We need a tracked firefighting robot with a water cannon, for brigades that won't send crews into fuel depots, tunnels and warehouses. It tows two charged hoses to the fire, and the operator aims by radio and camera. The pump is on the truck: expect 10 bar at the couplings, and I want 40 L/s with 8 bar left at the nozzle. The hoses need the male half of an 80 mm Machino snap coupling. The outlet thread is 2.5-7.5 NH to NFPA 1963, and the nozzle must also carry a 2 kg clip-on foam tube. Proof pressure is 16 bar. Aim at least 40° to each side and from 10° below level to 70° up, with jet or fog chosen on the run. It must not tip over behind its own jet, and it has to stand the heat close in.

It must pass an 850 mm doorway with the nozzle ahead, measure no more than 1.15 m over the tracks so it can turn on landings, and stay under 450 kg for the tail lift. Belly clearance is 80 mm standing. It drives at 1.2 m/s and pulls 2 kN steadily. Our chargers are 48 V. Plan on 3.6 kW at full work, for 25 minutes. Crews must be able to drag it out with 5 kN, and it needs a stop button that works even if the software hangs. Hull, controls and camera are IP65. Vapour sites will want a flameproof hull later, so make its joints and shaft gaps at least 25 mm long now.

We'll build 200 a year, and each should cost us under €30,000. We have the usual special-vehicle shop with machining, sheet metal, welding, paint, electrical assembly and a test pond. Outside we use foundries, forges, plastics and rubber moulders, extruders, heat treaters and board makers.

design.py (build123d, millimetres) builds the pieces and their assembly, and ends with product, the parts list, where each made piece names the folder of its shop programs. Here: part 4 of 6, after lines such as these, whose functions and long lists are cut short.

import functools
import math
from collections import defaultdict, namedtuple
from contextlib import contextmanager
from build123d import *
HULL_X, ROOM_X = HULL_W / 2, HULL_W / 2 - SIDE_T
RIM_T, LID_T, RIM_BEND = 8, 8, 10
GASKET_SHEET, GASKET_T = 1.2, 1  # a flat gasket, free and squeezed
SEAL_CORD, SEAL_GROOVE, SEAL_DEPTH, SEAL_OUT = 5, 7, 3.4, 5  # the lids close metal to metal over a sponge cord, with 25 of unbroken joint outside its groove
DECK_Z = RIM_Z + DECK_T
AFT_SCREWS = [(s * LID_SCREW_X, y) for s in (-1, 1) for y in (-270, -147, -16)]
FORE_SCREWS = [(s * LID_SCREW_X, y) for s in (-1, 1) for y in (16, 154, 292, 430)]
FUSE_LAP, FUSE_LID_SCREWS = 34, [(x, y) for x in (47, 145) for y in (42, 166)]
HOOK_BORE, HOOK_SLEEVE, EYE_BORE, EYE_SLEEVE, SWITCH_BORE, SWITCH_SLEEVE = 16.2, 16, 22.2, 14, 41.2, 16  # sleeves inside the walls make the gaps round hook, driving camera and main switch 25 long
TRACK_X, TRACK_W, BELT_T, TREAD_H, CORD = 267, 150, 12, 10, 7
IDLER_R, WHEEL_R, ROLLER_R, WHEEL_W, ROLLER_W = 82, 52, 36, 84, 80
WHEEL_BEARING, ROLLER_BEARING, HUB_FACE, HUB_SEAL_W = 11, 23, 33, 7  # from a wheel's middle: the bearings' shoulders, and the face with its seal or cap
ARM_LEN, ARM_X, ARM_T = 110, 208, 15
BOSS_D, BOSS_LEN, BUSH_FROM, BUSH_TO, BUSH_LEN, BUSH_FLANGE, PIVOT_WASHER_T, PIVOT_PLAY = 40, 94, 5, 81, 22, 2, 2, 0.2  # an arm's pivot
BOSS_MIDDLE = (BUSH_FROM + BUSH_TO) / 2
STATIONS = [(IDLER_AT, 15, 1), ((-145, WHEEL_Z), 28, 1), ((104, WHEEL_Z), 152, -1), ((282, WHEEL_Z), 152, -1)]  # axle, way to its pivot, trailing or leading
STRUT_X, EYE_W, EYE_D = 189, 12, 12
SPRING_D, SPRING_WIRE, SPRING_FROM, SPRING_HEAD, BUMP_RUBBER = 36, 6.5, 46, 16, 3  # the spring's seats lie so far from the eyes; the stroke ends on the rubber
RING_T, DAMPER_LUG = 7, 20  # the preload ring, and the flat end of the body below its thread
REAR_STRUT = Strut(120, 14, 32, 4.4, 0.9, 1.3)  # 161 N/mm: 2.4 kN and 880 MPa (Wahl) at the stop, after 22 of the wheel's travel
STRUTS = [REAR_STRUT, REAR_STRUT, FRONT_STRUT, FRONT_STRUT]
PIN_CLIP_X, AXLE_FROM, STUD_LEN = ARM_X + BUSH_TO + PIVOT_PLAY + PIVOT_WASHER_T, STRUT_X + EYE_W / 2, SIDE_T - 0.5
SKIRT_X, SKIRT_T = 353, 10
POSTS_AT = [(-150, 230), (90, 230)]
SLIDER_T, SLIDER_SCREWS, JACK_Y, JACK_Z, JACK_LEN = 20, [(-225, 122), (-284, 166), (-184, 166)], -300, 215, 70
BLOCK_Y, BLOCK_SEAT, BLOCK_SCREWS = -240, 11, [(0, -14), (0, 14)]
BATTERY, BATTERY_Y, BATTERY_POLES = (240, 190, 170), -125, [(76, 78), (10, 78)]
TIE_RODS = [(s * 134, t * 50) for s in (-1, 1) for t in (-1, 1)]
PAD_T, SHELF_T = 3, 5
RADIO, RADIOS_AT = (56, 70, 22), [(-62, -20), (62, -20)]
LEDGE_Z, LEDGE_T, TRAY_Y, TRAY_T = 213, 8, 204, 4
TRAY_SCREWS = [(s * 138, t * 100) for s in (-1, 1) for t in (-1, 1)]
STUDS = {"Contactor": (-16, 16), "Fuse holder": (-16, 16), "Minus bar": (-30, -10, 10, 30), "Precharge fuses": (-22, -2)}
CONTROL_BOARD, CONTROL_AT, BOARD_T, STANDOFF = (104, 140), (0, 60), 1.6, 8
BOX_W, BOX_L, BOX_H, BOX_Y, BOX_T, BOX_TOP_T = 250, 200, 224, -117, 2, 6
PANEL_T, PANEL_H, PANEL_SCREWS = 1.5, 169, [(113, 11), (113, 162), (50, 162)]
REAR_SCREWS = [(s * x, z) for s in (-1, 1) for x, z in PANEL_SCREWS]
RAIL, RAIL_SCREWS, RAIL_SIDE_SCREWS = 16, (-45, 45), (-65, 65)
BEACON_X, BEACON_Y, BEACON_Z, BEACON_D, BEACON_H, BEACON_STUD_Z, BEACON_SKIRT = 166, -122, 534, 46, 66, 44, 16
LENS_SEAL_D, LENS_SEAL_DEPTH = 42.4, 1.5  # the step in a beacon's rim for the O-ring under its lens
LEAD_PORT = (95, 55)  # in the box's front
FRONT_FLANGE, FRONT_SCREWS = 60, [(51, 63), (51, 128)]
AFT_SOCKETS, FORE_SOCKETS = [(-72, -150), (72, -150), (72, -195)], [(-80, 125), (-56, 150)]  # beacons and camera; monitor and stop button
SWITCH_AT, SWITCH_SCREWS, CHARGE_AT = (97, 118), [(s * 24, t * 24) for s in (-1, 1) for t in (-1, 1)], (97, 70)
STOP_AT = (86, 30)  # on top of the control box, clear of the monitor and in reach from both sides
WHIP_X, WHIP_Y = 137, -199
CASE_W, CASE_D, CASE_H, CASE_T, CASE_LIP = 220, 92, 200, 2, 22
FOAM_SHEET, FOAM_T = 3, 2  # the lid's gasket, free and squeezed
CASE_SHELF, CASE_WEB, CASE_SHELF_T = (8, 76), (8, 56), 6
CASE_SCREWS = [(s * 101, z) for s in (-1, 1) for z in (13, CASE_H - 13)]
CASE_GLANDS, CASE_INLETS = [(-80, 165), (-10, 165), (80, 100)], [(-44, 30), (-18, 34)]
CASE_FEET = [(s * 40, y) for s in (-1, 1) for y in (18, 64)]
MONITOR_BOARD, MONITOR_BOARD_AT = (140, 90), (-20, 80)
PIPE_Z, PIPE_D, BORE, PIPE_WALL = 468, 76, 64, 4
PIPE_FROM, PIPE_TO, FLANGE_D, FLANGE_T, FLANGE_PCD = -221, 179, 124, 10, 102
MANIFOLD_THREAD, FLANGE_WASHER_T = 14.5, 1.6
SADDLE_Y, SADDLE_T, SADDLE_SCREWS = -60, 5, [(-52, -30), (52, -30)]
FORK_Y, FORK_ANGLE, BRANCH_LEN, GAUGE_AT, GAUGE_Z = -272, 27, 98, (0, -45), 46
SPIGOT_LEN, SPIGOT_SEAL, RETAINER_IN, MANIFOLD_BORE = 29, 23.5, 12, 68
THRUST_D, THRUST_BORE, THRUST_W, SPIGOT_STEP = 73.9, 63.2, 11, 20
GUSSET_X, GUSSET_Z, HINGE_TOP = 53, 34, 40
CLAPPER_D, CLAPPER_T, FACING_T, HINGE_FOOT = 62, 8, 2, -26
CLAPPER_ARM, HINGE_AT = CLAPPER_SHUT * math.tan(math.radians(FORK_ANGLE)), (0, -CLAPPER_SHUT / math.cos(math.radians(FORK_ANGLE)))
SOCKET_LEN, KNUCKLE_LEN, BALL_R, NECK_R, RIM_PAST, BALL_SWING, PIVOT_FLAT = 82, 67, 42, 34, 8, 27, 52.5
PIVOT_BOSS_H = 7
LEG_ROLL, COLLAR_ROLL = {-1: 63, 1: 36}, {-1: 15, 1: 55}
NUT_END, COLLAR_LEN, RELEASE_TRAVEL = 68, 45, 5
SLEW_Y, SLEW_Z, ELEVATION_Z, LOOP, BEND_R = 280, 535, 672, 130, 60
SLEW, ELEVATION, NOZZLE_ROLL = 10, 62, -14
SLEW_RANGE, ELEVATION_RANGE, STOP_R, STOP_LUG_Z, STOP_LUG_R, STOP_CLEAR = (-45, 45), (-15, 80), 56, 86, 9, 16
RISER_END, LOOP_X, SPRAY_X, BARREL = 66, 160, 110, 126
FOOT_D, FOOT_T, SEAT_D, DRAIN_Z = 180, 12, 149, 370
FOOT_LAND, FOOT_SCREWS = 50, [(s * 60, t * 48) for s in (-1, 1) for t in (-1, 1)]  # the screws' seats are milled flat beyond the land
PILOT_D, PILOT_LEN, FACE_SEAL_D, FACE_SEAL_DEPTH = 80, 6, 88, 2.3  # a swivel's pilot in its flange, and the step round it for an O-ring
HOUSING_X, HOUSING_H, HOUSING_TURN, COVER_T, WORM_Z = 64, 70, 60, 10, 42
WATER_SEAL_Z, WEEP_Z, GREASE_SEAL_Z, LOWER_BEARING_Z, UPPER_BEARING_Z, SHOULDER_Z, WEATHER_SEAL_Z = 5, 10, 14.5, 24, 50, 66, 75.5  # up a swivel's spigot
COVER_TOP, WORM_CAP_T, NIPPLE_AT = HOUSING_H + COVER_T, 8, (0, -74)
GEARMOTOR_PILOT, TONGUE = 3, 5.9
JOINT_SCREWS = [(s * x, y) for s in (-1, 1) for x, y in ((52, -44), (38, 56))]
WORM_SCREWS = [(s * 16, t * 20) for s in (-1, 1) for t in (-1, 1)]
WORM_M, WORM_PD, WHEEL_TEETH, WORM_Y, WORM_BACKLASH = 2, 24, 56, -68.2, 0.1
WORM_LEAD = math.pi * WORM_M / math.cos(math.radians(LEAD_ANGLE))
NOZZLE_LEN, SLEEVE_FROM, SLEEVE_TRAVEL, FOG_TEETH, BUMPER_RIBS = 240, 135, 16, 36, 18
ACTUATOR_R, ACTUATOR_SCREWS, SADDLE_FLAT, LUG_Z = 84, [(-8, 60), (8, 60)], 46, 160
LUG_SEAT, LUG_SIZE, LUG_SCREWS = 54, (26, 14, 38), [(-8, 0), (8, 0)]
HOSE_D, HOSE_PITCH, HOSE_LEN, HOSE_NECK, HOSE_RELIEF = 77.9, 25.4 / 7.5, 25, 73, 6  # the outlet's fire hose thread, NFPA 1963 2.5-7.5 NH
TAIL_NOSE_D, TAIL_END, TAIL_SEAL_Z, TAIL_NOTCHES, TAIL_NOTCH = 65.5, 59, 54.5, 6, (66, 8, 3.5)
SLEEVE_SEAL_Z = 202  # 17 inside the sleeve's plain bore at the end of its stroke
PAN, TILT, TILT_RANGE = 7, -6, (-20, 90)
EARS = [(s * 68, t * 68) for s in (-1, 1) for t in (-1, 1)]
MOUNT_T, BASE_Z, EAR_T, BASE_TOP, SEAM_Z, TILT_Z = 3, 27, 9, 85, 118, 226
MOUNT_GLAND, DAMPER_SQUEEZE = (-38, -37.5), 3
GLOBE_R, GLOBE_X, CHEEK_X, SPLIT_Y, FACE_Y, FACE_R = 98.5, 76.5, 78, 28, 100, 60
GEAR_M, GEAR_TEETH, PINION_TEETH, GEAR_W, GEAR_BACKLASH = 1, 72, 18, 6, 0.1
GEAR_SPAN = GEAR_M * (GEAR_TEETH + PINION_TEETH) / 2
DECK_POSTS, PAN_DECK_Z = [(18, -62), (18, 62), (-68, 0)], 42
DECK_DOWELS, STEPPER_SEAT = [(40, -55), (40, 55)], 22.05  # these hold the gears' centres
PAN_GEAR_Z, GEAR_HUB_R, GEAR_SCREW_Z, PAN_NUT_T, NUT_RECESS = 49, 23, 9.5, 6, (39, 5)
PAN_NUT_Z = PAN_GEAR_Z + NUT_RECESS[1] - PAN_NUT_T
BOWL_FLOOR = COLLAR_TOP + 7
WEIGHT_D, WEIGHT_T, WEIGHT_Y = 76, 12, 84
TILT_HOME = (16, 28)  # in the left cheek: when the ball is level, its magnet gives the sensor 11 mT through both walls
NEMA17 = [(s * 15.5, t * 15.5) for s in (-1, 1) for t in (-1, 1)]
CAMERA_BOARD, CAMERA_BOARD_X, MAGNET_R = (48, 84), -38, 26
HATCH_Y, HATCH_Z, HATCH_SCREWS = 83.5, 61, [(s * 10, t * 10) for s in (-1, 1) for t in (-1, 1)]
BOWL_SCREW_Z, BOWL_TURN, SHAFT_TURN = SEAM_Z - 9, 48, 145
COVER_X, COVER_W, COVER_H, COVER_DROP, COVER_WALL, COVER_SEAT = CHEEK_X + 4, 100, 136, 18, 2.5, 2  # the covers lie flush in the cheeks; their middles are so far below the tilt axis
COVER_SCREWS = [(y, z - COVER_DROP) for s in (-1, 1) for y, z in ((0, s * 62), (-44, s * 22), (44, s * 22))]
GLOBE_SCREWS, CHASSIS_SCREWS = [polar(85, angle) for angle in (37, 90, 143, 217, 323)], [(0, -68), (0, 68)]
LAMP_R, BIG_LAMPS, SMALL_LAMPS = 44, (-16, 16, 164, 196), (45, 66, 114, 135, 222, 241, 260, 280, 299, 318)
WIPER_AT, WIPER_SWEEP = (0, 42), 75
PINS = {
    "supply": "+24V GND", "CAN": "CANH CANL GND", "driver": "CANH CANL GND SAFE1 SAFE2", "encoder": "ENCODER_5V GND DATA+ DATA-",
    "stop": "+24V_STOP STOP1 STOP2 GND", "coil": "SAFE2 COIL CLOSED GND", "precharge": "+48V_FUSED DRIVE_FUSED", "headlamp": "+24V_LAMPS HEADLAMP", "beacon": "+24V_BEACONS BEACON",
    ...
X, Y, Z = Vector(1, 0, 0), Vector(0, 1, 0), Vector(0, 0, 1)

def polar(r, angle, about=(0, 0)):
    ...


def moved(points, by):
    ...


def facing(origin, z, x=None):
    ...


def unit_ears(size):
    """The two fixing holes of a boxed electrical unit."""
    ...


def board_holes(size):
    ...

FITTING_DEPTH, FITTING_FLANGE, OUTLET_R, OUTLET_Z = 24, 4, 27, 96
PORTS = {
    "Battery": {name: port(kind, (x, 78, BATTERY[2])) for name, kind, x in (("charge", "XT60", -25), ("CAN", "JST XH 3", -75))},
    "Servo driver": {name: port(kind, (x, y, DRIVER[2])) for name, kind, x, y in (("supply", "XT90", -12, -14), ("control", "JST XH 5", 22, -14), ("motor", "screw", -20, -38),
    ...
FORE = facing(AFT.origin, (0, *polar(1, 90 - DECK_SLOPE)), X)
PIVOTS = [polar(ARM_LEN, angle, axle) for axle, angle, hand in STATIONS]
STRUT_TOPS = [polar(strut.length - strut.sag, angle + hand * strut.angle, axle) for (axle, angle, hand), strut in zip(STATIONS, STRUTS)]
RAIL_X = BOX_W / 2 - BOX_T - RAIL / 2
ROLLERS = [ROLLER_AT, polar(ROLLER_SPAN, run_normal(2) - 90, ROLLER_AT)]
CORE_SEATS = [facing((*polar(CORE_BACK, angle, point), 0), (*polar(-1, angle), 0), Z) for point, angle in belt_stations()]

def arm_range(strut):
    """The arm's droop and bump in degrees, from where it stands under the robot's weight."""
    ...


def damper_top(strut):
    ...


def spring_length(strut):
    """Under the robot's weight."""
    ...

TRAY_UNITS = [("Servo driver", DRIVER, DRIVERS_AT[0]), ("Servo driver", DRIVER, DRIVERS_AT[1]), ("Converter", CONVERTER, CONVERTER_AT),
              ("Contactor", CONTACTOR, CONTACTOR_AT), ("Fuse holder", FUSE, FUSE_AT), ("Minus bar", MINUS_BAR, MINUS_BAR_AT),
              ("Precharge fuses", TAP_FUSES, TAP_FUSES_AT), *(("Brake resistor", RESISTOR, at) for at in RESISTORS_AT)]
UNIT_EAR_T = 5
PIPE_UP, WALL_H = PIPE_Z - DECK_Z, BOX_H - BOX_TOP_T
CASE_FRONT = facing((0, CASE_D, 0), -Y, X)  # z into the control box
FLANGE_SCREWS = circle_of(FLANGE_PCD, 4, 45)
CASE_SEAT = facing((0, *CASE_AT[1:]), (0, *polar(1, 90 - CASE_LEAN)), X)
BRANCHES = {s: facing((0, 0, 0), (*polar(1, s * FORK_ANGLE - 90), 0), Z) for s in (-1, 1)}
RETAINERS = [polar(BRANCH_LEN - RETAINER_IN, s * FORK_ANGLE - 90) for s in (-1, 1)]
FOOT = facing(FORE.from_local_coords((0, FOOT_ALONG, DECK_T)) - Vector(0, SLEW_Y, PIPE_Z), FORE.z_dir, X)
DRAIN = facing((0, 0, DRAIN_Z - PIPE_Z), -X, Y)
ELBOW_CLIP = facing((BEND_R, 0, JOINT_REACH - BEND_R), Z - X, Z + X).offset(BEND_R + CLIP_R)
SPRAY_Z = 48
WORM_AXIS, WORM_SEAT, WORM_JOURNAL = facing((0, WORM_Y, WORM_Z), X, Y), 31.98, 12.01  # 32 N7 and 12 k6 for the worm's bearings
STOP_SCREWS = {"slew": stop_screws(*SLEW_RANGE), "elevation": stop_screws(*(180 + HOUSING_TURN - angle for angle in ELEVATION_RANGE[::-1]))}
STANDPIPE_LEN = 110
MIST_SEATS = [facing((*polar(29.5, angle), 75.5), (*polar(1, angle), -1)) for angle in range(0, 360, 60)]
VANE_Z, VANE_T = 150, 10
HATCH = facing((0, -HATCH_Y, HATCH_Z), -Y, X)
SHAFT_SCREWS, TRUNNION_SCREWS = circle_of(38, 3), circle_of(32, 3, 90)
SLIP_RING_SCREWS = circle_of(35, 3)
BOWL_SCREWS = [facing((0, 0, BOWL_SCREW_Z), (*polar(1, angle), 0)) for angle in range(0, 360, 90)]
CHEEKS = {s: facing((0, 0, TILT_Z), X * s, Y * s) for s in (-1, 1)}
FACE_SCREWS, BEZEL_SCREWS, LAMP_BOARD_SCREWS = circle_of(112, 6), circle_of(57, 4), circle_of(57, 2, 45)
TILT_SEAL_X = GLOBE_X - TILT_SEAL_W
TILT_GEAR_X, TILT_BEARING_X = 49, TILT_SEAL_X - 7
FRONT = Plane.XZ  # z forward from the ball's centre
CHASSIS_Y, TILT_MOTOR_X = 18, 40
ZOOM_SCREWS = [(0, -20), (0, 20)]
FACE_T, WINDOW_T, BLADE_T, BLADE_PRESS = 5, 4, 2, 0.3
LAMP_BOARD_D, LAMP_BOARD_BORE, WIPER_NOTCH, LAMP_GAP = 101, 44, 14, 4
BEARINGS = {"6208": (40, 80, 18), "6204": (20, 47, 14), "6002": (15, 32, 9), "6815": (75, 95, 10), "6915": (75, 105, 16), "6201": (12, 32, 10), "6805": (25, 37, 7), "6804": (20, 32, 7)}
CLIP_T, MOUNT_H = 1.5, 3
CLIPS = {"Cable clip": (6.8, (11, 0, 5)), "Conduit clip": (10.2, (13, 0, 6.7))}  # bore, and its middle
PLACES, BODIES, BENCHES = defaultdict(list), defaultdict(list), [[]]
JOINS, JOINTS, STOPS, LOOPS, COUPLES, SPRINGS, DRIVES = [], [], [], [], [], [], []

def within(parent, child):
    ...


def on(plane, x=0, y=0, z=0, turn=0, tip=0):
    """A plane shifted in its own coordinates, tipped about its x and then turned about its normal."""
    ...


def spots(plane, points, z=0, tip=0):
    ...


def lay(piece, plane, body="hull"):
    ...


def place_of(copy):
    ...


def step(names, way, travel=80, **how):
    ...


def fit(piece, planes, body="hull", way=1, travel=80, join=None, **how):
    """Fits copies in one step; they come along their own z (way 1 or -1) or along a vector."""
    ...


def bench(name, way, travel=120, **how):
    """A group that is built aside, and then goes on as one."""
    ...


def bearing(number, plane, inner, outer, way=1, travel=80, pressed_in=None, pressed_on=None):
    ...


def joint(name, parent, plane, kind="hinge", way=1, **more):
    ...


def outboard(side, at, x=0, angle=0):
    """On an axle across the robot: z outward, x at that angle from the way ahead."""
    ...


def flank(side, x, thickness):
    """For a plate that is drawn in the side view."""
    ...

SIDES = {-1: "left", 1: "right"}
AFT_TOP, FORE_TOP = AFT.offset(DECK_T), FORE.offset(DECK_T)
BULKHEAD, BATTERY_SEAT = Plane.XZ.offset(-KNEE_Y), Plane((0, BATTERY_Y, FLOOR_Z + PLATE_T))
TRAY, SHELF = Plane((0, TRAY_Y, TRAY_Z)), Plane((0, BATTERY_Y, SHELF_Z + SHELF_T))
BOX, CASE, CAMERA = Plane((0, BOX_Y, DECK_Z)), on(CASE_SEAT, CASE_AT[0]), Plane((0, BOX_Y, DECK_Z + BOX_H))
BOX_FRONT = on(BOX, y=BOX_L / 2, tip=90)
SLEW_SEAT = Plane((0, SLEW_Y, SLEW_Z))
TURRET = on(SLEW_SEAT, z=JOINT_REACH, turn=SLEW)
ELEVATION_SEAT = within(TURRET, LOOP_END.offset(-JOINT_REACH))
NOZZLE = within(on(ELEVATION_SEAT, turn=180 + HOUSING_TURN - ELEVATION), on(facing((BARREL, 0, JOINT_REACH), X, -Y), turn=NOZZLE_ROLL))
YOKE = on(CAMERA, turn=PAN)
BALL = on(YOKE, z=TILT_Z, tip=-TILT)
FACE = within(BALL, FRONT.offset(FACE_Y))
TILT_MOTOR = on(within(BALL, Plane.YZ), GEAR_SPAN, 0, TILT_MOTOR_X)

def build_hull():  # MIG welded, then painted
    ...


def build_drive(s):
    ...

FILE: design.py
def build_station(s, k, sprocket, belt):
    (axle, angle, hand), sizes, name = STATIONS[k], STRUTS[k], f"{SIDES[s]} {k + 1}"
    arm, wheel, damper, rod = (f"{part} {name}" for part in ("arm", "wheel", "damper", "rod"))
    pivot, hub, top = outboard(s, PIVOTS[k], ARM_X, angle + 180), outboard(s, axle), outboard(s, STRUT_TOPS[k])
    strut, middle = facing(on(hub, z=STRUT_X).origin, top.origin - hub.origin, X), on(hub, z=TRACK_X)
    kind, rubber, coil = ("Damper", "Bump rubber", "Strut spring") if sizes == REAR_STRUT else ("Front damper", "Front bump rubber", "Front spring")
    seat = SPRING_FROM + spring_length(sizes)
    pin = fit(("Idler pin", "Arm pin", "Arm pin", "Front pin")[k], outboard(s, PIVOTS[k], HULL_X + SLIDER_T * (k == 0)), travel=30)
    if k:
        fit("Strut stud", on(top, z=HULL_X))
    with bench(f"station {name}", hub.z_dir, 200):
        plate, upright = fit("Swing arm", pivot, arm), on(pivot, turn=-90 * s * hand)
        sleeve = fit("Arm boss", upright, arm, join=("weld", plate))
        stub = fit("Wheel axle", on(hub, z=AXLE_FROM), arm, join=("weld", plate))
        for z, tip in ((BUSH_FROM, 0), (BUSH_TO, 180)):
            fit("Arm bush", on(pivot, z=z, tip=tip), arm, way=-1, join=("press", sleeve))
        fit("Pivot seal", pivot, arm, way=-1, join=("press", sleeve))
        fit("Grease nipple", on(within(upright, Plane.YZ), 0, BOSS_MIDDLE, BOSS_D / 2), arm, travel=12)
        with bench(f"wheel set {name}", hub.z_dir):  # packed with grease
            rim = fit("Road wheel" if k else "Idler wheel", middle, wheel)
            for tip in (0, 180):
                bearing("6204", on(on(middle, tip=tip), z=WHEEL_BEARING), arm, wheel, pressed_in=rim)
            fit("Hub seal 47", on(middle, z=-HUB_FACE), wheel, way=-1, join=("press", rim))
        fit("Circlip 20", on(middle, z=WHEEL_BEARING + BEARINGS["6204"][2]), arm, join=("snap", stub))
        fit("End cap 47", on(middle, z=HUB_FACE - HUB_SEAL_W), wheel, join=("press", rim))
        with bench(f"strut {name}", -hub.z_dir):
            unit = [lay(f"{kind} body", strut, damper), lay(f"{kind} rod", on(strut, z=-sizes.sag), rod), lay(rubber, on(strut, z=seat - BUMP_RUBBER), rod)]
            step(unit, Z)
            spring = fit(coil, on(strut, z=SPRING_FROM), way=-1, travel=sizes.length)
            fit("Preload ring", on(strut, z=SPRING_FROM - RING_T), damper, way=-1)
        fit("Shoulder screw", on(hub, z=STRUT_X - EYE_W / 2, tip=180), arm)
    clip_seat = on(pivot, z=PIN_CLIP_X - ARM_X)
    fit("Pivot washer", on(clip_seat, z=-PIVOT_WASHER_T), travel=120)
    fit("Circlip 20", clip_seat, travel=120, join=("snap", pin))
    fit("Hub seal 32" if pin.startswith("Front") else "End cap 32", on(pivot, z=BOSS_LEN - HUB_SEAL_W), arm, join=("press", sleeve))
    fit("Lock nut M10", on(top, z=AXLE_FROM))
    joint(arm, "hull", on(pivot, z=BOSS_MIDDLE), way=-s * hand, range=arm_range(sizes))
    joint(wheel, arm, middle, way=-s)
    joint(damper, arm, on(hub, z=STRUT_X))
    joint(rod, damper, on(strut, z=damper_top(sizes) - 20), "slide", range=[sizes.sag - sizes.stroke, sizes.sag])
    LOOPS.append({"between": [rod, "hull"], "at": on(top, z=STRUT_X).origin, "axis": X})
    STOPS.extend({"joint": arm, "at": at, "between": [unit[0], other]} for at, other in zip(arm_range(sizes), unit[1:]))
    SPRINGS.append({"copy": spring, "from": [damper, on(strut, z=SPRING_FROM).origin], "to": [rod, on(strut, z=seat).origin]})
    COUPLES.append({"follows": wheel, "drive": f"{SIDES[s]} track", "between": [rim, sprocket], "belt": belt})


def build_running_gear(s, belt):
    sprocket = build_drive(s)
    with bench(f"{SIDES[s]} slider", X * s):
        slider = fit("Left slider" if s < 0 else "Tension slider", Plane.YZ.offset(s * HULL_X))
        fit("Slider stud", outboard(s, STRUT_TOPS[0], HULL_X), join=("weld", slider))
    fit("Washer M10", [outboard(s, at, HULL_X + SLIDER_T) for at in SLIDER_SCREWS])
    fit("Screw M10x35", [outboard(s, at, HULL_X + SLIDER_T + 2) for at in SLIDER_SCREWS])
    fit("Tension block", outboard(s, (BLOCK_Y, JACK_Z), HULL_X))
    fit("Screw M8x25", [outboard(s, at, HULL_X + BLOCK_SEAT) for at in moved(BLOCK_SCREWS, (BLOCK_Y, JACK_Z))])
    jack = facing((s * (HULL_X + SLIDER_T / 2), JACK_Y, JACK_Z), -Y, Z)
    fit("Jam nut M8", jack, way=X * s)
    fit("Bolt M8x70", on(jack, z=JACK_LEN + JACK_Y - BLOCK_Y + 10))
    for k in range(len(STATIONS)):
        build_station(s, k, sprocket, belt)
    for k, at in enumerate(ROLLERS, 1):
        body, middle = f"roller {SIDES[s]} {k}", outboard(s, at, TRACK_X)
        stub = fit("Roller axle", outboard(s, at, HULL_X))
        with bench(f"roller set {SIDES[s]} {k}", middle.z_dir):
            roller = fit("Top roller", middle, body)
            for tip in (0, 180):
                bearing("6002", on(on(middle, tip=tip), z=ROLLER_BEARING), "hull", body, pressed_in=roller)
            fit("Hub seal 32", on(middle, z=-ROLLER_W / 2), body, way=-1, join=("press", roller))
        fit("Circlip 15", on(middle, z=ROLLER_BEARING + BEARINGS["6002"][2]), join=("snap", stub))
        fit("End cap 32", on(middle, z=ROLLER_W / 2 - HUB_SEAL_W), body, join=("press", roller))
        joint(body, "hull", middle, way=-s)
        COUPLES.append({"follows": body, "drive": f"{SIDES[s]} track", "between": [roller, sprocket], "belt": belt})
    fit("Plate post", [outboard(s, at, HULL_X) for at in POSTS_AT])
    with bench(f"{SIDES[s]} belt", None, in_place="wound"):  # an endless loop, laid round the wheels with the idler right forward; it runs round, but is listed with the hull
        loop = Plane.YZ.offset(s * TRACK_X)
        cords = fit("Track cords", loop)
        cores = fit("Track core", [within(loop, seat) for seat in CORE_SEATS], way=X, travel=170)
        fit("Track", loop, travel=170, join=("overmould", cords, *cores))
    fit("Side plate", flank(s, SKIRT_X, SKIRT_T), way=s)
    fit("Plate cap", [outboard(s, at, SKIRT_X + SKIRT_T) for at in [*POSTS_AT, PIVOTS[-1]]])


def mount_board(piece, size, plane, sheet, body="hull"):
    """A board on four standoffs that are pressed into the sheet from its far face, on which the plane lies."""
    fit("Standoff", spots(plane, board_holes(size)), body, way=-1, travel=20, join=("press", sheet))
    fit(piece, on(plane, z=STANDOFF), body, travel=100)
    fit("Screw M3x6", spots(plane, board_holes(size), STANDOFF + BOARD_T), body, travel=100)


def build_electrics():
    fit("Tie rod", spots(BATTERY_SEAT, TIE_RODS), travel=290)
    fit("Battery pad", BATTERY_SEAT, travel=290, join=("glue", "Floor plate-1"))
    fit("Battery", on(BATTERY_SEAT, z=PAD_T), travel=290)
    with bench("battery clamp", Z):
        clamp = fit("Battery clamp", on(SHELF, z=-SHELF_T))
        fit("Battery pad", on(SHELF, z=-SHELF_T - PAD_T), way=-1, join=("glue", clamp))
    fit("Bolt M6x16", spots(SHELF, TIE_RODS), travel=120)
    for piece, at in zip(("Data radio", "Video radio"), RADIOS_AT):
        fit(piece, on(SHELF, *at), travel=120)
        fit("Screw M4x10", spots(SHELF, moved(unit_ears(RADIO), at), UNIT_EAR_T), travel=120)
    with bench("tray", Z, 170):
        tray = fit("Tray", on(TRAY, z=-TRAY_T))
        mount_board("Control board", CONTROL_BOARD, on(TRAY, *CONTROL_AT, -TRAY_T), tray)
        for piece, size, at in TRAY_UNITS:
            fit(piece, on(TRAY, *at))
            fit("Screw M4x10", spots(TRAY, moved(unit_ears(size), at), UNIT_EAR_T))
    fit("Screw M5x12", spots(TRAY, TRAY_SCREWS), travel=170)


def lid(name, top, piece=None, places=None):
    """With a piece that is welded under it, if any."""
    plate = fit(f"{name} lid", on(top, z=-LID_T))
    if piece:
        fit(piece, places, way=-1, join=("weld", plate))
    fit(f"{name} cord", on(top, z=SEAL_DEPTH - SEAL_CORD / 2 - LID_T), way=-1, join=("glue", plate))


def gasket(piece, face, body="hull", **how):
    """On a flange's face, as thick as it is before the screws squeeze it."""
    fit(piece, on(face, z=(GASKET_T - GASKET_SHEET) / 2), body, **how)

def build_deck():
    """All that stands on the lids is screwed and plugged on from outside. With the camera's box off, six screws free the whole waterway, which lifts off with its pressure joints shut."""
    base = Plane((0, SLEW_Y, PIPE_Z))
    with bench("fore lid", FORE.z_dir):
        lid("Fore", FORE_TOP, "Foot boss", spots(within(base, FOOT), FOOT_SCREWS, -LID_T))
        for piece, at in zip(("Power socket", "Deck socket"), FORE_SOCKETS):
            fit(piece, on(FORE_TOP, *at))
    fit("Bolt M6x16", spots(FORE_TOP, FORE_SCREWS))
    with bench("fuse lid", None, path=[FORE.z_dir * 30, X * 160]):
        lid("Fuse", on(FORE_TOP, z=LID_T), "Switch sleeve", on(FORE_TOP, *SWITCH_AT, -SWITCH_SLEEVE))
        switch = on(FORE_TOP, *SWITCH_AT, LID_T)
        fit("O-ring 46x2", on(switch, z=0.75))
        fit("Main switch", switch)
        fit("Screw M4x12", spots(switch, SWITCH_SCREWS, FITTING_FLANGE))
        fit("Charging socket", on(FORE_TOP, *CHARGE_AT, LID_T))
    fit("Washer M6", spots(FORE_TOP, FUSE_LID_SCREWS, LID_T))
    fit("Bolt M6x16", spots(FORE_TOP, FUSE_LID_SCREWS, LID_T + 1.6))
    with bench("aft lid", Z):
        lid("Aft", AFT_TOP)
        fit("Deck socket", spots(AFT_TOP, AFT_SOCKETS[:2]))
        fit("Camera socket", on(AFT_TOP, *AFT_SOCKETS[2]))
        for s, piece in ((-1, "Data whip"), (1, "Video whip")):
            fit(piece, Plane((s * WHIP_X, WHIP_Y, DECK_Z)))
    fit("Bolt M6x16", spots(AFT_TOP, AFT_SCREWS))
    fit("Monitor base", base)
    fit("Screw M10x25", spots(within(base, FOOT), FOOT_SCREWS, FOOT_T - 1), travel=30)
    fit("Drain plug", on(within(base, DRAIN), z=48))
    front, rear = facing((0, PIPE_TO, PIPE_Z), -Y, X), facing((0, PIPE_FROM, PIPE_Z), Y, X)
    gasket("Pipe gasket", on(front, z=-GASKET_T))
    with bench("main pipe", Z, 200):  # TIG welded
        pipe = fit("Main pipe", on(rear, z=4))
        for end in (front, rear):
            fit("Pipe flange", end, way=-1, join=("weld", pipe))
        fit("Pipe saddle", Plane((0, SADDLE_Y, PIPE_Z)), way=-1, join=("weld", pipe))
        web = fit("Shelf web", Plane.YZ.offset(-CASE_SHELF_T / 2), way=Z, join=("weld", pipe))
        fit("Box shelf", CASE_SEAT, join=("weld", web))
    for head in spots(front, FLANGE_SCREWS, FLANGE_T):
        fit("Screw M8x25", head, path=[Y * -28, X * (6 * head.origin.X)])
    fit("Screw M8x16", spots(Plane((0, SADDLE_Y, DECK_Z)), SADDLE_SCREWS, SADDLE_T))
    return on(rear, tip=180)


def build_swivel(name, parent, seat, angle, elbow, reach, extra=None):
    """A waterway swivel on its flange: the elbow's spigot runs in two bearings, and a worm turns it.
    The case is packed with grease; cover, cap and motor are bedded in liquid gasket, which isn't drawn"""
    spigot, worm, worm_body = on(seat, turn=angle), within(seat, WORM_AXIS), f"{name} worm"
    turning = on(worm, turn=-angle * WHEEL_TEETH % 360)
    fit("O-ring 82x3", on(seat, z=-FACE_SEAL_DEPTH / 2), parent, travel=30)
    with bench(f"{name} swivel", seat.z_dir, 60):
        casting = fit(elbow, spigot, name)
        if extra:
            fit(*extra, name, way=spigot.x_dir, join=("weld", casting))  # TIG, in a V over the spigot; faced and painted before the bearings go on
        fit("O-ring 76x3", on(spigot, z=WEATHER_SEAL_Z), name, way=-1)
        with bench(f"{name} cover", -seat.z_dir):
            cover = fit("Housing cover", seat, parent)
            fit("Screw M6x8", spots(seat, STOP_SCREWS[name], COVER_TOP), parent)
            bearing("6915", on(spigot, z=UPPER_BEARING_Z), name, parent, way=-1, pressed_in=cover)
        fit("Key 6x6x14", on(within(on(spigot, turn=180), Plane.YZ), 0, WORM_Z, 34), name, travel=30)
        wheel = fit("Worm wheel", on(spigot, z=WORM_Z, turn=180), name, way=-1)
        bearing("6815", on(spigot, z=LOWER_BEARING_Z), name, parent, way=-1)
        fit("Circlip 75", on(spigot, z=LOWER_BEARING_Z - 2.5), name, way=-1, join=("snap", casting))
        fit("O-ring 70x3", on(spigot, z=GREASE_SEAL_Z), name, way=-1)
        fit("O-ring 67x3", on(spigot, z=WATER_SEAL_Z), name, way=-1)
        housing = fit("Gear housing", seat, parent, way=-1)
        screw = fit("Worm", turning, worm_body, **{"path": [worm.z_dir * 160], "lead": WORM_LEAD, "at": worm.origin})
        for tip, sunk in ((0, GEARMOTOR_PILOT), (180, 0)):
            bearing("6201", on(on(worm, tip=tip), z=HOUSING_X - 10 - sunk), worm_body, parent, pressed_in=housing, pressed_on=screw)
        drive_end, free_end = on(worm, z=HOUSING_X), on(worm, z=-HOUSING_X, tip=180)
        motor = [lay("Gearmotor", drive_end, parent), lay("Gearmotor output", on(turning, z=HOUSING_X), worm_body)]
        step(motor, worm.z_dir, 30)
        fit("Screw M4x12", spots(drive_end, WORM_SCREWS, 4), parent, travel=20)
        cap = fit("Worm cap", free_end, parent)
        fit("Worm seal", on(free_end, z=WORM_CAP_T - 6), parent, join=("press", cap))
        fit("Screw M4x16", spots(free_end, WORM_SCREWS, WORM_CAP_T), parent, travel=20)
        fit("Grease nipple", on(seat, *NIPPLE_AT, HOUSING_H), parent, travel=12)
        knob = on(turning, z=-HOUSING_X - 9, tip=180)
        fit("Hand knob", knob, worm_body, travel=30)
        fit("Set screw M4x6", on(within(knob, Plane.YZ), 0, 6, 10), worm_body, travel=10)
    fit("Screw M6x95", spots(seat, JOINT_SCREWS, COVER_TOP), parent, travel=100)
    joint(name, parent, on(seat, z=WORM_Z), way=-1 if extra is None else 1, range=reach)
    joint(worm_body, parent, worm)
    COUPLES.append({"follows": worm_body, "drive": name, "ratio": WHEEL_TEETH * (1 if extra is None else -1), "between": [screw, wheel]})
    DRIVES.append({"joint": name, "by": motor, "rated": 67, "peak": 85, "speed": 10.7})  # 3 N m x 56 x 0.4, peak at the driver's 2.9 A; the worm locks itself


def build_monitor():
    build_swivel("slew", "hull", SLEW_SEAT, SLEW, "Riser elbow", [end - SLEW for end in SLEW_RANGE], ("Return bend", TURRET))
    build_swivel("elevation", "slew", ELEVATION_SEAT, 180 + HOUSING_TURN - ELEVATION, "Outlet elbow", [end - ELEVATION for end in ELEVATION_RANGE])
    for elbow, body, clips, screw in (("Riser elbow-1", "slew", {"Conduit clip": 180, "Cable clip": 0}, "Screw M5x10"), ("Outlet elbow-1", "elevation", {"Conduit clip": 335}, "Button screw M5x8")):
        seat = within(place_of(elbow), ELBOW_CLIP)
        for k, (piece, turn) in enumerate(clips.items()):
            fit(piece, on(seat, z=k * CLIP_T, turn=turn), body)
        fit(screw, on(seat, z=len(clips) * CLIP_T), body)
    fit("Standpipe", on(TURRET, SPRAY_X, 0, SPRAY_Z), "slew")
    crown = on(TURRET, SPRAY_X, 0, SPRAY_Z + STANDPIPE_LEN)
    with bench("spray head", Z):
        fit("Spray head", crown, "slew")
        for seat in MIST_SEATS:
            fit("Mist nozzle", within(crown, seat), "slew", travel=20)
    back = within(NOZZLE, Plane.YZ)
    with bench("nozzle", NOZZLE.z_dir):
        barrel = fit("Nozzle body", NOZZLE, "elevation")
        fit("Nozzle vane", on(NOZZLE, z=VANE_Z), "elevation", way=-1, travel=170, join=("press", barrel))
        fit("Baffle", on(NOZZLE, z=VANE_Z + VANE_T), "elevation", travel=100)
        fit("Lock nut M10", on(NOZZLE, z=VANE_Z, tip=180), "elevation", travel=160)
        fit("O-ring 65x2", on(NOZZLE, z=TAIL_SEAL_Z), "elevation", way=-1)
        fit("Nozzle nut", NOZZLE, "elevation", way=-1)
        fit("Nozzle tail", NOZZLE, "elevation", way=-1)
        fit("Nozzle washer", on(NOZZLE, z=HOSE_LEN - 0.25), "elevation", way=-1)  # squeezed to 2
        fit("O-ring 87x3", on(NOZZLE, z=SLEEVE_SEAL_Z), "elevation")
        fit("Nozzle sleeve", NOZZLE, "pattern", travel=120)
        fit("Nozzle bumper", NOZZLE, "pattern", join=("glue", "Nozzle sleeve-1"))
        foot = on(back, 0, LUG_Z, LUG_SEAT)
        fit("Sleeve lug", foot, "pattern")
        fit("Screw M5x45", spots(foot, LUG_SCREWS, LUG_SIZE[2]), "pattern")
        actuator = [lay("Actuator", NOZZLE, "elevation"), lay("Actuator rod", on(NOZZLE, ACTUATOR_R), "pattern")]
        step(actuator, back.z_dir)
        fit("Screw M5x12", spots(back, ACTUATOR_SCREWS, SADDLE_FLAT + 5), "elevation")
        fit("Screw M6x25", on(NOZZLE, ACTUATOR_R, 0, LUG_Z + 7), "pattern", travel=26)
    joint("pattern", "elevation", on(NOZZLE, z=LUG_Z), "slide", range=[0, SLEEVE_TRAVEL])
    DRIVES.append({"joint": "pattern", "by": actuator, "rated": 400, "peak": 400, "speed": 4})


def build_leg(s, branch):
    swivel, knuckle, tail, release = (f"{SIDES[s]} {part}" for part in ("swivel", "knuckle", "coupling", "release"))
    socket = on(branch, z=BRANCH_LEN, turn=-LEG_ROLL[s])
    first = on(socket, z=SOCKET_LEN, tip=BALL_SWING, turn=90)
    second = on(first, z=KNUCKLE_LEN, turn=90)
    collar = on(second, z=NUT_END, turn=COLLAR_ROLL[s])
    with bench(f"{SIDES[s]} leg", socket.z_dir):
        outer = fit("Inlet socket", socket, swivel)
        seal = fit("O-ring 67x3", on(socket, z=-SPIGOT_SEAL), swivel, way=-1)
        for turn in (0, 180):
            half = on(branch, z=BRANCH_LEN - RETAINER_IN, turn=turn)
            fit("Thrust half", half, way=half.x_dir)
        joint(swivel, "hull", on(socket, z=-19), holds_by=[seal, "Manifold-1"])
        for parent, seat, body, piece, plane, bend in ((swivel, on(socket, z=SOCKET_LEN), knuckle, "Inlet knuckle", first, BALL_SWING),
                                                       (knuckle, on(first, z=KNUCKLE_LEN), tail, "Inlet ball", second, 0)):
            seal = fit("O-ring 81x4", on(seat, z=-9), parent)
            ball = fit(piece, plane, body, way=seat.z_dir)
            for turn in (0, 180):
                pin = within(on(seat, turn=turn), Plane.YZ)
                fit("Pivot boss", on(pin, z=PIVOT_FLAT), parent, travel=30)
                fit("Pivot screw", on(pin, z=PIVOT_FLAT + PIVOT_BOSS_H), parent, travel=30)
            ends = [-BALL_SWING - bend, BALL_SWING - bend]
            joint(body, parent, within(seat, Plane.YZ), range=ends, holds_by=[seal, ball])
            STOPS.extend({"joint": body, "at": at, "between": [ball, outer]} for at in ends)
            outer = ball
        with bench(f"{SIDES[s]} snap coupling", collar.z_dir):
            adapter = fit("Coupling collar", collar, tail)
            for z, way in ((17.75, -1), (25.75, 1)):  # each is squeezed to 2
                fit("Coupling washer", on(collar, z=z), tail, way=way)
            with bench(f"{SIDES[s]} nose", collar.z_dir):
                nose = fit("Coupling nose", collar, tail)
                slider = fit("Release ring", on(collar, z=COLLAR_LEN + RELEASE_TRAVEL), release, way=-1)
    joint(release, tail, on(collar, z=COLLAR_LEN), "slide", range=[-RELEASE_TRAVEL, 0], holds_by="hand")  # it slides freely
    STOPS.extend({"joint": release, "at": at, "between": [slider, other]} for at, other in ((-RELEASE_TRAVEL, adapter), (0, nose)))


def build_inlets(flange):
    fork = Plane((0, FORK_Y, PIPE_Z))
    flap, swing = within(on(fork, *HINGE_AT), Plane.YZ), 90 - FORK_ANGLE
    gasket("Pipe gasket", flange)
    with bench("manifold", -Y):
        fit("Manifold", fork)
        with bench("clapper", Y, 140):
            disc = fit("Clapper", flap, "clapper")
            facings = [fit("Clapper facing", on(on(flap, tip=tip), CLAPPER_ARM, 0, CLAPPER_T / 2), "clapper", join=("glue", disc)) for tip in (180, 0)]
        fit("Clapper pin", on(fork, *HINGE_AT, HINGE_FOOT))
        fit("Screw M10x10", on(fork, *HINGE_AT, HINGE_TOP))
        fit("Gauge plug", on(fork, *GAUGE_AT, GAUGE_Z))
    for head in spots(on(flange, tip=180), FLANGE_SCREWS, FLANGE_T):
        for piece, z in (("Washer M8", 0), ("Screw M8x25", FLANGE_WASHER_T)):
            fit(piece, on(head, z=z), path=[Y * 28, X * (1.2 * head.origin.X), Z * 160])
    joint("clapper", "hull", on(fork, *HINGE_AT), range=[-swing, swing], holds_by="load")
    for k, (s, branch) in enumerate(BRANCHES.items()):
        build_leg(s, within(fork, branch))
        STOPS.append({"joint": "clapper", "at": -s * swing, "between": [facings[k], f"Inlet socket-{k + 1}"]})
    for tip, z in ((0, 1), (180, -1)):
        fit("Dog screw", spots(fork, RETAINERS, z * (THRUST_D / 2 + 15), tip), travel=25)  # tightened on the thrust ring, whose halves butt


def build_control_box():
    mouth = within(CASE, Plane.XZ)
    with bench("control box", Z, 60):
        shell = fit("Control box", CASE)
        fit("Clinch nut M4", spots(mouth, CASE_SCREWS, -CASE_T, 180), travel=10, join=("press", shell))
        for s in SIDES:
            fit("Control box end", within(CASE, flank(s, CASE_W / 2 - CASE_T, CASE_T)), way=s, join=("weld", shell))  # TIG
        front = within(CASE, CASE_FRONT)
        mount_board("Monitor board", MONITOR_BOARD, on(front, *MONITOR_BOARD_AT), shell)
        fit("Conduit gland", on(front, *CASE_GLANDS[0], tip=180))
        fit("Gland M16", spots(front, CASE_GLANDS[1:], tip=180))
        fit("Gland nut", spots(front, CASE_GLANDS, CASE_T), travel=20)
        for piece, at in zip(("Gland M16", "Conduit gland"), CASE_INLETS):
            fit(piece, on(CASE, *at, tip=180))
        fit("Gland nut", spots(CASE, CASE_INLETS, CASE_T), path=[CASE.z_dir * 30, Y * -60])
        fit("Stop button", on(CASE, *STOP_AT, CASE_H))
        fit("Button nut", on(CASE, *STOP_AT, CASE_H - CASE_T, tip=180), path=[CASE.z_dir * -30, CASE.y_dir * -70])
    fit("Screw M6x10", spots(CASE_SEAT, CASE_FEET, CASE_T), path=[CASE.z_dir * 36, CASE.y_dir * -110, Z * 220])
    with bench("control box lid", mouth.z_dir, 20):
        cover = fit("Control box lid", on(mouth, z=FOAM_T))
        fit("Control box gasket", on(mouth, z=FOAM_T - FOAM_SHEET), way=-1, join=("glue", cover))
        fit("Lid spacer", spots(mouth, CASE_SCREWS), way=-1)
    fit("Button screw M4x10", spots(mouth, CASE_SCREWS, FOAM_T + CASE_T), travel=20)


def build_box():
    rear = on(BOX, y=-BOX_L / 2, tip=90)
    for s in SIDES:
        fit("Box rail", on(BOX, s * RAIL_X))
        fit("Screw M6x25", spots(BOX, [(s * RAIL_X, y) for y in RAIL_SCREWS], RAIL))
    with bench("camera box", Z, 240):  # TIG welded
        wall = fit("Box wall", BOX)
        fit("Clinch nut M4", spots(rear, REAR_SCREWS, -BOX_T, 180), travel=10, join=("press", wall))
        fit("Box top", on(BOX, z=WALL_H), join=("weld", wall))
        heads = [[outboard(s, at, BOX_W / 2) for at in moved(FRONT_SCREWS, (BOX_Y, DECK_Z))] for s in SIDES]
        with bench("box front", Y):
            front = fit("Box front", BOX)
            for side in heads:
                fit("Clinch nut M4", [on(head, z=-2 * BOX_T, tip=180) for head in side], travel=10, join=("press", front))
        for side in heads:
            fit("Button screw M4x8", side)
        fit("Lead grommet", spots(BOX_FRONT, [(s * LEAD_PORT[0], LEAD_PORT[1]) for s in SIDES]), way=-1)
    for s in SIDES:
        fit("Button screw M4x8", [outboard(s, (BOX_Y + y, DECK_Z + RAIL / 2), BOX_W / 2) for y in RAIL_SIDE_SCREWS])
        beacon, stud = facing((s * BEACON_X, BEACON_Y, BEACON_Z), Z, X * -s), outboard(s, (BEACON_Y, BEACON_Z + BEACON_STUD_Z), BOX_W / 2)
        fit("Beacon arm", stud)
        fit("Beacon body", beacon, way=stud.z_dir)
        fit("Bolt M8x30", on(stud, z=-BOX_T, tip=180), path=[X * (-100 * s), Z * 120])
        fit("Conduit gland", on(beacon, z=BEACON_SKIRT, tip=180))
        fit("Beacon lamp", on(beacon, z=BEACON_H - 8))
        fit("O-ring 38x2", on(beacon, z=BEACON_H - LENS_SEAL_DEPTH / 2))
        fit("Beacon lens", on(beacon, z=BEACON_H))
    fit("Right panel", rear, way=X)
    fit("Left panel", facing(on(rear, z=PANEL_T).origin, Y, -X), way=-X)
    fit("Button screw M4x8", spots(rear, REAR_SCREWS, PANEL_T), travel=12)


def build_face():
    plate = fit("Face plate", FACE, "tilt")
    fit("Window bezel", on(FACE, z=FACE_T), "tilt")
    fit("Button screw M3x6", spots(FACE, BEZEL_SCREWS, FACE_T + 2), "tilt")
    fit("Window", on(FACE, z=FACE_T), "tilt", join=("glue", plate))
    for piece, angles in (("Large lens", BIG_LAMPS), ("Small lens", SMALL_LAMPS)):
        fit(piece, spots(FACE, [polar(LAMP_R, a) for a in angles]), "tilt", join=("glue", plate))
    wiper = on(FACE, *WIPER_AT)
    motor = [lay("Wiper motor", wiper, "tilt"), lay("Wiper shaft", wiper, "wiper")]
    step(motor, -FACE.z_dir)
    fit("Wiper nut", on(wiper, z=FACE_T), "tilt")
    blade = on(wiper, z=FACE_T + WINDOW_T - BLADE_PRESS)
    with bench("wiper", FACE.z_dir):
        arm = fit("Wiper arm", on(blade, z=BLADE_T), "wiper", join=("press", motor[1]))
        fit("Wiper blade", blade, "wiper", way=-1, join=("glue", arm))
    fit("Board spacer", spots(FACE, LAMP_BOARD_SCREWS, -LAMP_GAP), "tilt", way=-1)
    fit("Lamp board", on(FACE, z=-LAMP_GAP - BOARD_T), "tilt", way=-1)
    fit("Screw M3x10", spots(FACE, LAMP_BOARD_SCREWS, -LAMP_GAP - BOARD_T, 180), "tilt")
    joint("wiper", "tilt", wiper, range=[-WIPER_SWEEP, 0])
    DRIVES.append({"joint": "wiper", "by": motor, "rated": 0.1, "peak": 0.25, "speed": 120})


def stepper_stage(name, parent, plane, gear, gear_angle, reach):
    """A stepper under a 2 mm plate, whose pinion meets the gear on its -x side."""
    rotor = f"{name} rotor"
    motor = [lay("Stepper", plane, parent), lay("Stepper shaft", plane, rotor)]
    step(motor, -plane.z_dir, 18)
    fit("Screw M3x6", spots(plane, NEMA17, 2), parent)
    ratio = GEAR_TEETH / PINION_TEETH
    pinion = fit("Camera pinion", on(plane, z=reach, turn=180 / PINION_TEETH - ratio * gear_angle), rotor, join=("press", motor[1]))
    joint(rotor, parent, plane)
    COUPLES.append({"follows": rotor, "drive": name, "ratio": -ratio, "between": [pinion, gear]})
    DRIVES.append({"joint": name, "by": motor, "rated": 0.7, "peak": 1.0, "speed": 60 if name == "pan" else 40})


def build_camera():  # lip seals close the three turning joints; the shells' seams are closed with liquid gasket, which isn't drawn
    with bench("camera mount", Z):
        fit("Mount plate", CAMERA)
        fit("Gland M16", on(CAMERA, *MOUNT_GLAND, tip=180))
        fit("Gland nut", on(CAMERA, *MOUNT_GLAND, MOUNT_T))
    fit("Mount damper", on(CAMERA, z=MOUNT_T), join=("glue", "Mount plate-1"))
    fit("Mount spacer", spots(CAMERA, EARS, MOUNT_T))
    bowl, front = on(YOKE, turn=BOWL_TURN), within(BALL, FRONT)
    shaft = on(bowl, turn=-SHAFT_TURN)
    joint("pan", "hull", on(CAMERA, z=BASE_TOP - 10))
    joint("tilt", "pan", within(BALL, Plane.YZ), way=-1, range=[end - TILT for end in TILT_RANGE])
    with bench("camera", Z):
        base = fit("Camera base", CAMERA)
        fit("Deck dowel", spots(CAMERA, DECK_DOWELS, PAN_DECK_Z - 1), way=-1, join=("press", base))
        bearing("6805", on(CAMERA, z=63), "pan", "hull", way=-1, pressed_in=base)
        fit("Pan spacer", on(CAMERA, z=70), "pan")
        bearing("6805", on(CAMERA, z=BASE_TOP - 7), "pan", "hull", pressed_in=base)
        fit("Pan seal", on(CAMERA, z=BASE_TOP), join=("press", base))
        fit("Pan bowl", bowl, "pan")
        fit("Pan shaft", shaft, "pan")
        fit("Screw M4x8", spots(bowl, SHAFT_SCREWS, BOWL_FLOOR + 3), "pan")
        fit("Tie mount", [on(YOKE, s * 50, 12, BOWL_FLOOR, turn=90) for s in SIDES], "pan", join=("glue", "Pan bowl-1"))
        with bench("pan gear", -Z, 100):
            gear = fit("Camera gear", on(shaft, z=PAN_GEAR_Z), "pan")
            fit("Magnet", on(shaft, *polar(MAGNET_R, 45), PAN_GEAR_Z, tip=180), "pan", join=("glue", gear))
        fit("Pan nut", on(shaft, z=PAN_NUT_Z), "pan", way=-1)
        fit("Set screw M4x12", on(within(shaft, Plane.YZ), 0, PAN_GEAR_Z + GEAR_SCREW_Z, 21), "pan", travel=90)
        with bench("pan drive", -Z):
            deck = fit("Pan deck", on(CAMERA, z=PAN_DECK_Z))
            fit("Clinch nut M5", spots(CAMERA, SLIP_RING_SCREWS, PAN_DECK_Z + 2), join=("press", deck))
            stepper_stage("pan", "hull", on(CAMERA, GEAR_SPAN, 0, PAN_DECK_Z), gear, PAN + BOWL_TURN - SHAFT_TURN, 6)
            step([lay("Slip ring", on(CAMERA, z=PAN_DECK_Z)), lay("Slip ring rotor", on(CAMERA, z=PAN_DECK_Z), "pan")], -Z)
            fit("Button screw M5x8", spots(CAMERA, SLIP_RING_SCREWS, PAN_DECK_Z - 2.5, 180))
            fit("Rotor sleeve", on(CAMERA, z=PAN_DECK_Z + 6), "pan", join=("press", "Slip ring rotor-1", "Pan shaft-1"))
            mount_board("Camera board", CAMERA_BOARD, on(CAMERA, CAMERA_BOARD_X, 0, PAN_DECK_Z + 2, tip=180), deck)
        fit("Screw M4x8", spots(CAMERA, DECK_POSTS, PAN_DECK_Z, 180))
        fit("Service hatch", within(CAMERA, HATCH))
        fit("Button screw M2.5x6", spots(within(CAMERA, HATCH), HATCH_SCREWS, 1))
        fit("Yoke", YOKE, "pan")
        for plane in BOWL_SCREWS:
            fit("Button screw M3x8", on(within(bowl, plane), z=86), "pan")
        with bench("ball", Z, 200):
            shell = fit("Ball front", BALL, "tilt")
            for cheek in CHEEKS.values():
                bearing("6804", on(within(YOKE, cheek), z=TILT_BEARING_X), "pan", "tilt")
                fit("Tilt seal", on(within(YOKE, cheek), z=TILT_SEAL_X), "tilt", join=("press", shell))
            fit("Magnet", on(within(on(BALL, z=-TILT_Z), CHEEKS[-1]), *TILT_HOME, GLOBE_X - 4, tip=180), "tilt", travel=20, join=("glue", shell))
        right = within(YOKE, CHEEKS[1])
        fit("Home sensor", on(within(YOKE, CHEEKS[-1]), *TILT_HOME, COVER_X, turn=-120), "pan", join=("glue", "Yoke-1"))
        gear = fit("Camera gear", on(right, z=TILT_GEAR_X), "pan", -front.z_dir, 100)
        for cheek in CHEEKS.values():
            side = within(YOKE, cheek)
            trunnion = fit("Trunnion", side, "pan")
            fit("Screw M3x6", spots(side, TRUNNION_SCREWS, CHEEK_X + 6), "pan")
            fit("Cable bush", on(side, z=CHEEK_X + 6), "pan", join=("glue", trunnion))
            fit("Tie mount", on(side, 0, -34, COVER_X), "pan", join=("glue", "Yoke-1"))
        fit("Set screw M4x12", on(within(right, Plane.YZ), 0, TILT_GEAR_X + GEAR_SCREW_Z, 21), "pan")
        with bench("face", front.z_dir):
            build_face()
        fit("Button screw M3x10", spots(FACE, FACE_SCREWS, FACE_T), "tilt")
        with bench("ball chassis", -front.z_dir, 140):
            fit("Ball chassis", BALL, "tilt")
            stepper_stage("tilt", "tilt", TILT_MOTOR, gear, TILT, TILT_GEAR_X - TILT_MOTOR_X - 1)
            fit("Zoom block", on(front, z=-CHASSIS_Y), "tilt")
            fit("Tie mount", within(BALL, facing((-25, 0, 22), -X, Y)), "tilt", join=("glue", "Zoom block-1"))
            fit("Tie mount", on(BALL, -15, -23, 29), "tilt", join=("glue", "Zoom block-1"))
            fit("Screw M3x6", spots(front, ZOOM_SCREWS, -CHASSIS_Y - 2, 180), "tilt")
        fit("Screw M4x8", spots(front, CHASSIS_SCREWS, -CHASSIS_Y - 2, 180), "tilt")
        with bench("ball back", Z - front.z_dir, 150):
            fit("Ball back", BALL, "tilt")
            fit("Counterweight", on(front, z=-WEIGHT_Y), "tilt")
            fit("Screw M5x20", on(front, z=WEIGHT_T - WEIGHT_Y), "tilt")
        fit("Screw M4x60", spots(front, GLOBE_SCREWS, 22), "tilt", travel=100)
        for turn in (0, 180):
            side = within(on(YOKE, turn=turn), CHEEKS[1])
            fit("Cheek cover", on(YOKE, turn=turn), "pan", way=side.z_dir)
            fit("Button screw M3x6", spots(side, COVER_SCREWS, COVER_X + COVER_SEAT), "pan")
    for x, y in EARS:
        fit("Bolt M6x45", on(CAMERA, x, y, BASE_Z + EAR_T), path=[Z * 46, X * (3 * x)])


def build_robot():
    build_hull()
    for k, s in enumerate(SIDES, 1):
        build_running_gear(s, f"Track-{k}")
    build_electrics()
    flange = build_deck()
    build_monitor()
    build_inlets(flange)
    build_control_box()
    build_box()
    build_camera()


def copies(name, piece):
    return [place * piece for place in PLACES[name]]


# 48 V, 75 A: battery > 100 A fuse > main switch > contactor > two servo drivers, each set to draw 35 A at most; back by the minus bar.
# The control board charges the drivers through 33 ohms before it closes the contactor, and reads the contactor's auxiliary contact.
# Heavy links lead from both of the contactor's studs to a 3 A fuse each; the thin precharge wires lie behind these.
# Each driver feeds its motor (38 A, 76 A for seconds at low speed), its brake and its encoder, and sheds what the battery can't take back into its brake resistor.
# 24 V, 10 A: converter, from ahead of the contactor > control board; 6.3 A to the monitor board, 4 A to logic, brakes, radios and lamps.
# Headlamps, beacons, driving camera and stop loop lie outside the hull, and each has a resettable fuse of its own.
# 12 V, 3 A: control board > camera board > pan stepper, and through the slip ring to tilt stepper and wiper and, fused at 1.5 A, home sensor, zoom block and lamps.
# The stop button has two contacts and a cable of its own, in conduit. One contact switches a relay's plus, the other a second relay's minus, so a short between them trips the fuse.
# The relays are force-guided, and read back before each start. Either one takes 24 V off the drivers' STO and brake supply, the contactor, the precharge and the monitor:
# the brakes close without software, and the worms hold; the camera stays on.
# Every lead that leaves the hull parts at a sealed socket on top of its lid.
# CAN joins control board, drivers, battery and monitor board.

HARNESSES = []
COLOURS = "red black white green yellow blue brown orange violet grey pink turquoise".split()
MAIN_WIRE, FEEDER_WIRE, MAIN_AMPS = "25 mm2 silicone", "AWG8 silicone", 75
MARKED = {"keyed": "coloured housings, and leads that reach only their own socket"}
THREADED = {"fitted_in_place": True}


def unit_end(copy, name="lead", **more):
    kind, plane = PORTS[copy.rsplit("-", 1)[0]][name]
    plane = within(place_of(copy), plane)
    return {"on": copy, "by": kind, "at": plane.origin, "out": plane.z_dir, "row": plane.x_dir, **more}


def board_end(board, ref, **more):
    return {"board": f"{board} board-1", "ref": ref, **MARKED, **more}


def ring_end(copy, at, angle):
    return {"on": copy, "by": "ring M6", "at": on(place_of(copy), *at).origin, "out": (*polar(1, angle), 0), "row": Z}


def lug(unit, stud, angle, under=0):
    """under: how many lugs lie below it on the stud."""
    top = next(size[2] for name, size, at in TRAY_UNITS if name == unit)
    return ring_end(f"{unit}-1", (STUDS[unit][stud], 0, top + 1.2 * under), angle)


def inline(kind, at, out, mates):
    """One half of a plug pair that hangs in the lead."""
    return {"by": kind, "at": at, "out": out, "row": X, "mates": mates, **MARKED}


def gland(copy, **more):
    return {"by": copy, "at": on(place_of(copy), z=10).origin, "along": place_of(copy).z_dir, **more}


def clip(copy):
    return {"by": copy, "at": on(place_of(copy), *CLIPS[copy[:-2]][1]).origin, "along": place_of(copy).y_dir}


def tie(copy, **more):
    return {"tie": copy, "at": on(place_of(copy), z=MOUNT_H + 1.8).origin, "along": place_of(copy).y_dir, **more}


def wires(plug, first, second, size, amps, among=None):
    """Pin to pin; among: the larger plug at the first end."""
    nets, all_nets = PINS[plug].split(), PINS[among or plug].split()
    pins = [all_nets.index(net) for net in nets] if among else range(len(nets))
    return [[net, f"{first}.{pin + 1}", f"{second}.{k}", f"{size} {COLOURS[pin]}", amps] for k, (net, pin) in enumerate(zip(nets, pins), 1)]


def cable(plug, first, second, kind, d, amps):
    """Pin to pin; the first two cores carry the current."""
    cores = [[net, str(k), str(k), COLOURS[k - 1], amps if k < 3 else 0.05] for k, net in enumerate(PINS[plug].split(), 1)]
    return {"kind": kind, "d": d, "from": first, "to": second, "cores": cores}


def harness(name, ends, runs, after="@tray", **more):
    HARNESSES.append({"name": name, "after": after, "ends": ends, "runs": runs, **more})


def jumper(name, a, b, way, after="@tray", cover=None, **more):
    harness(name, {"a": a, "b": b}, [{"via": ["a", *way, "b"], **({"cover": cover} if cover else {})}], after, **more)


def feeder(name, plug, plus, minus, net, amps, fork, ways):
    """A pair of heavy wires from a plug to two studs."""
    harness(name, {"plug": plug, "plus": plus, "minus": minus}, [["plug", *ways[0], "fork"], ["fork", *ways[1], "plus"], ["fork", *ways[2], "minus"]],
            holds={"fork": dict(zip(("at", "along"), fork))}, wires=[[net, "plug.1", "plus.1", f"{FEEDER_WIRE} red", amps], ["GND", "plug.2", "minus.1", f"{FEEDER_WIRE} black", amps]])


def main_lead(name, a, b, way, net):
    jumper(name, a, b, way, wires=[[net, "a.1", "b.1", f"{MAIN_WIRE} {'black' if net == 'GND' else 'red'}", MAIN_AMPS]])

def wire_power():
    plus, minus = (ring_end("Battery-1", (*at, BATTERY[2]), 90) for at in BATTERY_POLES)
    main_lead("Battery plus", plus, lug("Fuse holder", 0, 270), [114], "BATTERY")
    main_lead("Battery minus", minus, lug("Minus bar", 2, 270), [107], "GND")
    main_lead("Switch feed", lug("Fuse holder", 1, 70), unit_end("Main switch-1", "in"), [250, (128, 165, 290)], "FUSED")
    main_lead("Switch return", lug("Contactor", 1, 350), unit_end("Main switch-1", "out"), [250, (82, 165, 285)], "+48V")
    feeder("Converter lead", unit_end("Converter-1", "in"), lug("Contactor", 1, 240, 1), lug("Minus bar", 1, 270), "+48V", 5, ((-40, 80, 310), X),
           ([75], [85], [105, (-5, 45, 285)]))
    for name, net, a, b, way in (("Supply tap", "+48V", lug("Contactor", 1, 60, 2), lug("Precharge fuses", 0, 130), [65]),
                                 ("Drive tap", "DRIVE", lug("Contactor", 0, 290, 2), lug("Precharge fuses", 1, 235), [125])):
        jumper(name, a, b, way, wires=[[net, "a.1", "b.1", f"{FEEDER_WIRE} red", 1.5]])
    jumper("Precharge lead", unit_end("Precharge fuses-1", "out", **MARKED), board_end("Control", "J15"), [195], cover="sleeve", wires=wires("precharge", "a", "b", "AWG16 silicone", 1.5))
    pair = ("XT60", (-20, 62, 325))
    for name, a, b, way in (("Charging lead", unit_end("Battery-1", "charge"), inline(*pair, -Y, "Charging tail.a"), [120, (-8, 16, 325)]),
                            ("Charging tail", inline(*pair, Y, "Charging lead.b"), unit_end("Charging socket-1"), [180])):
        jumper(name, a, b, way, wires=[["CHARGE", "a.1", "b.1", "1.5 mm2 red", 10], ["GND", "a.2", "b.2", "1.5 mm2 black", 10]])
    jumper("Board supply", unit_end("Converter-1", "out"), board_end("Control", "J1"), [125, (-40, 165, 262)], cover="twisted", wires=wires("supply", "a", "b", "AWG16", 8))
    jumper("Coil lead", board_end("Control", "J14"), unit_end("Contactor-1", "coil"), [90], cover="twisted", wires=wires("coil", "a", "b", "AWG22", 0.2))
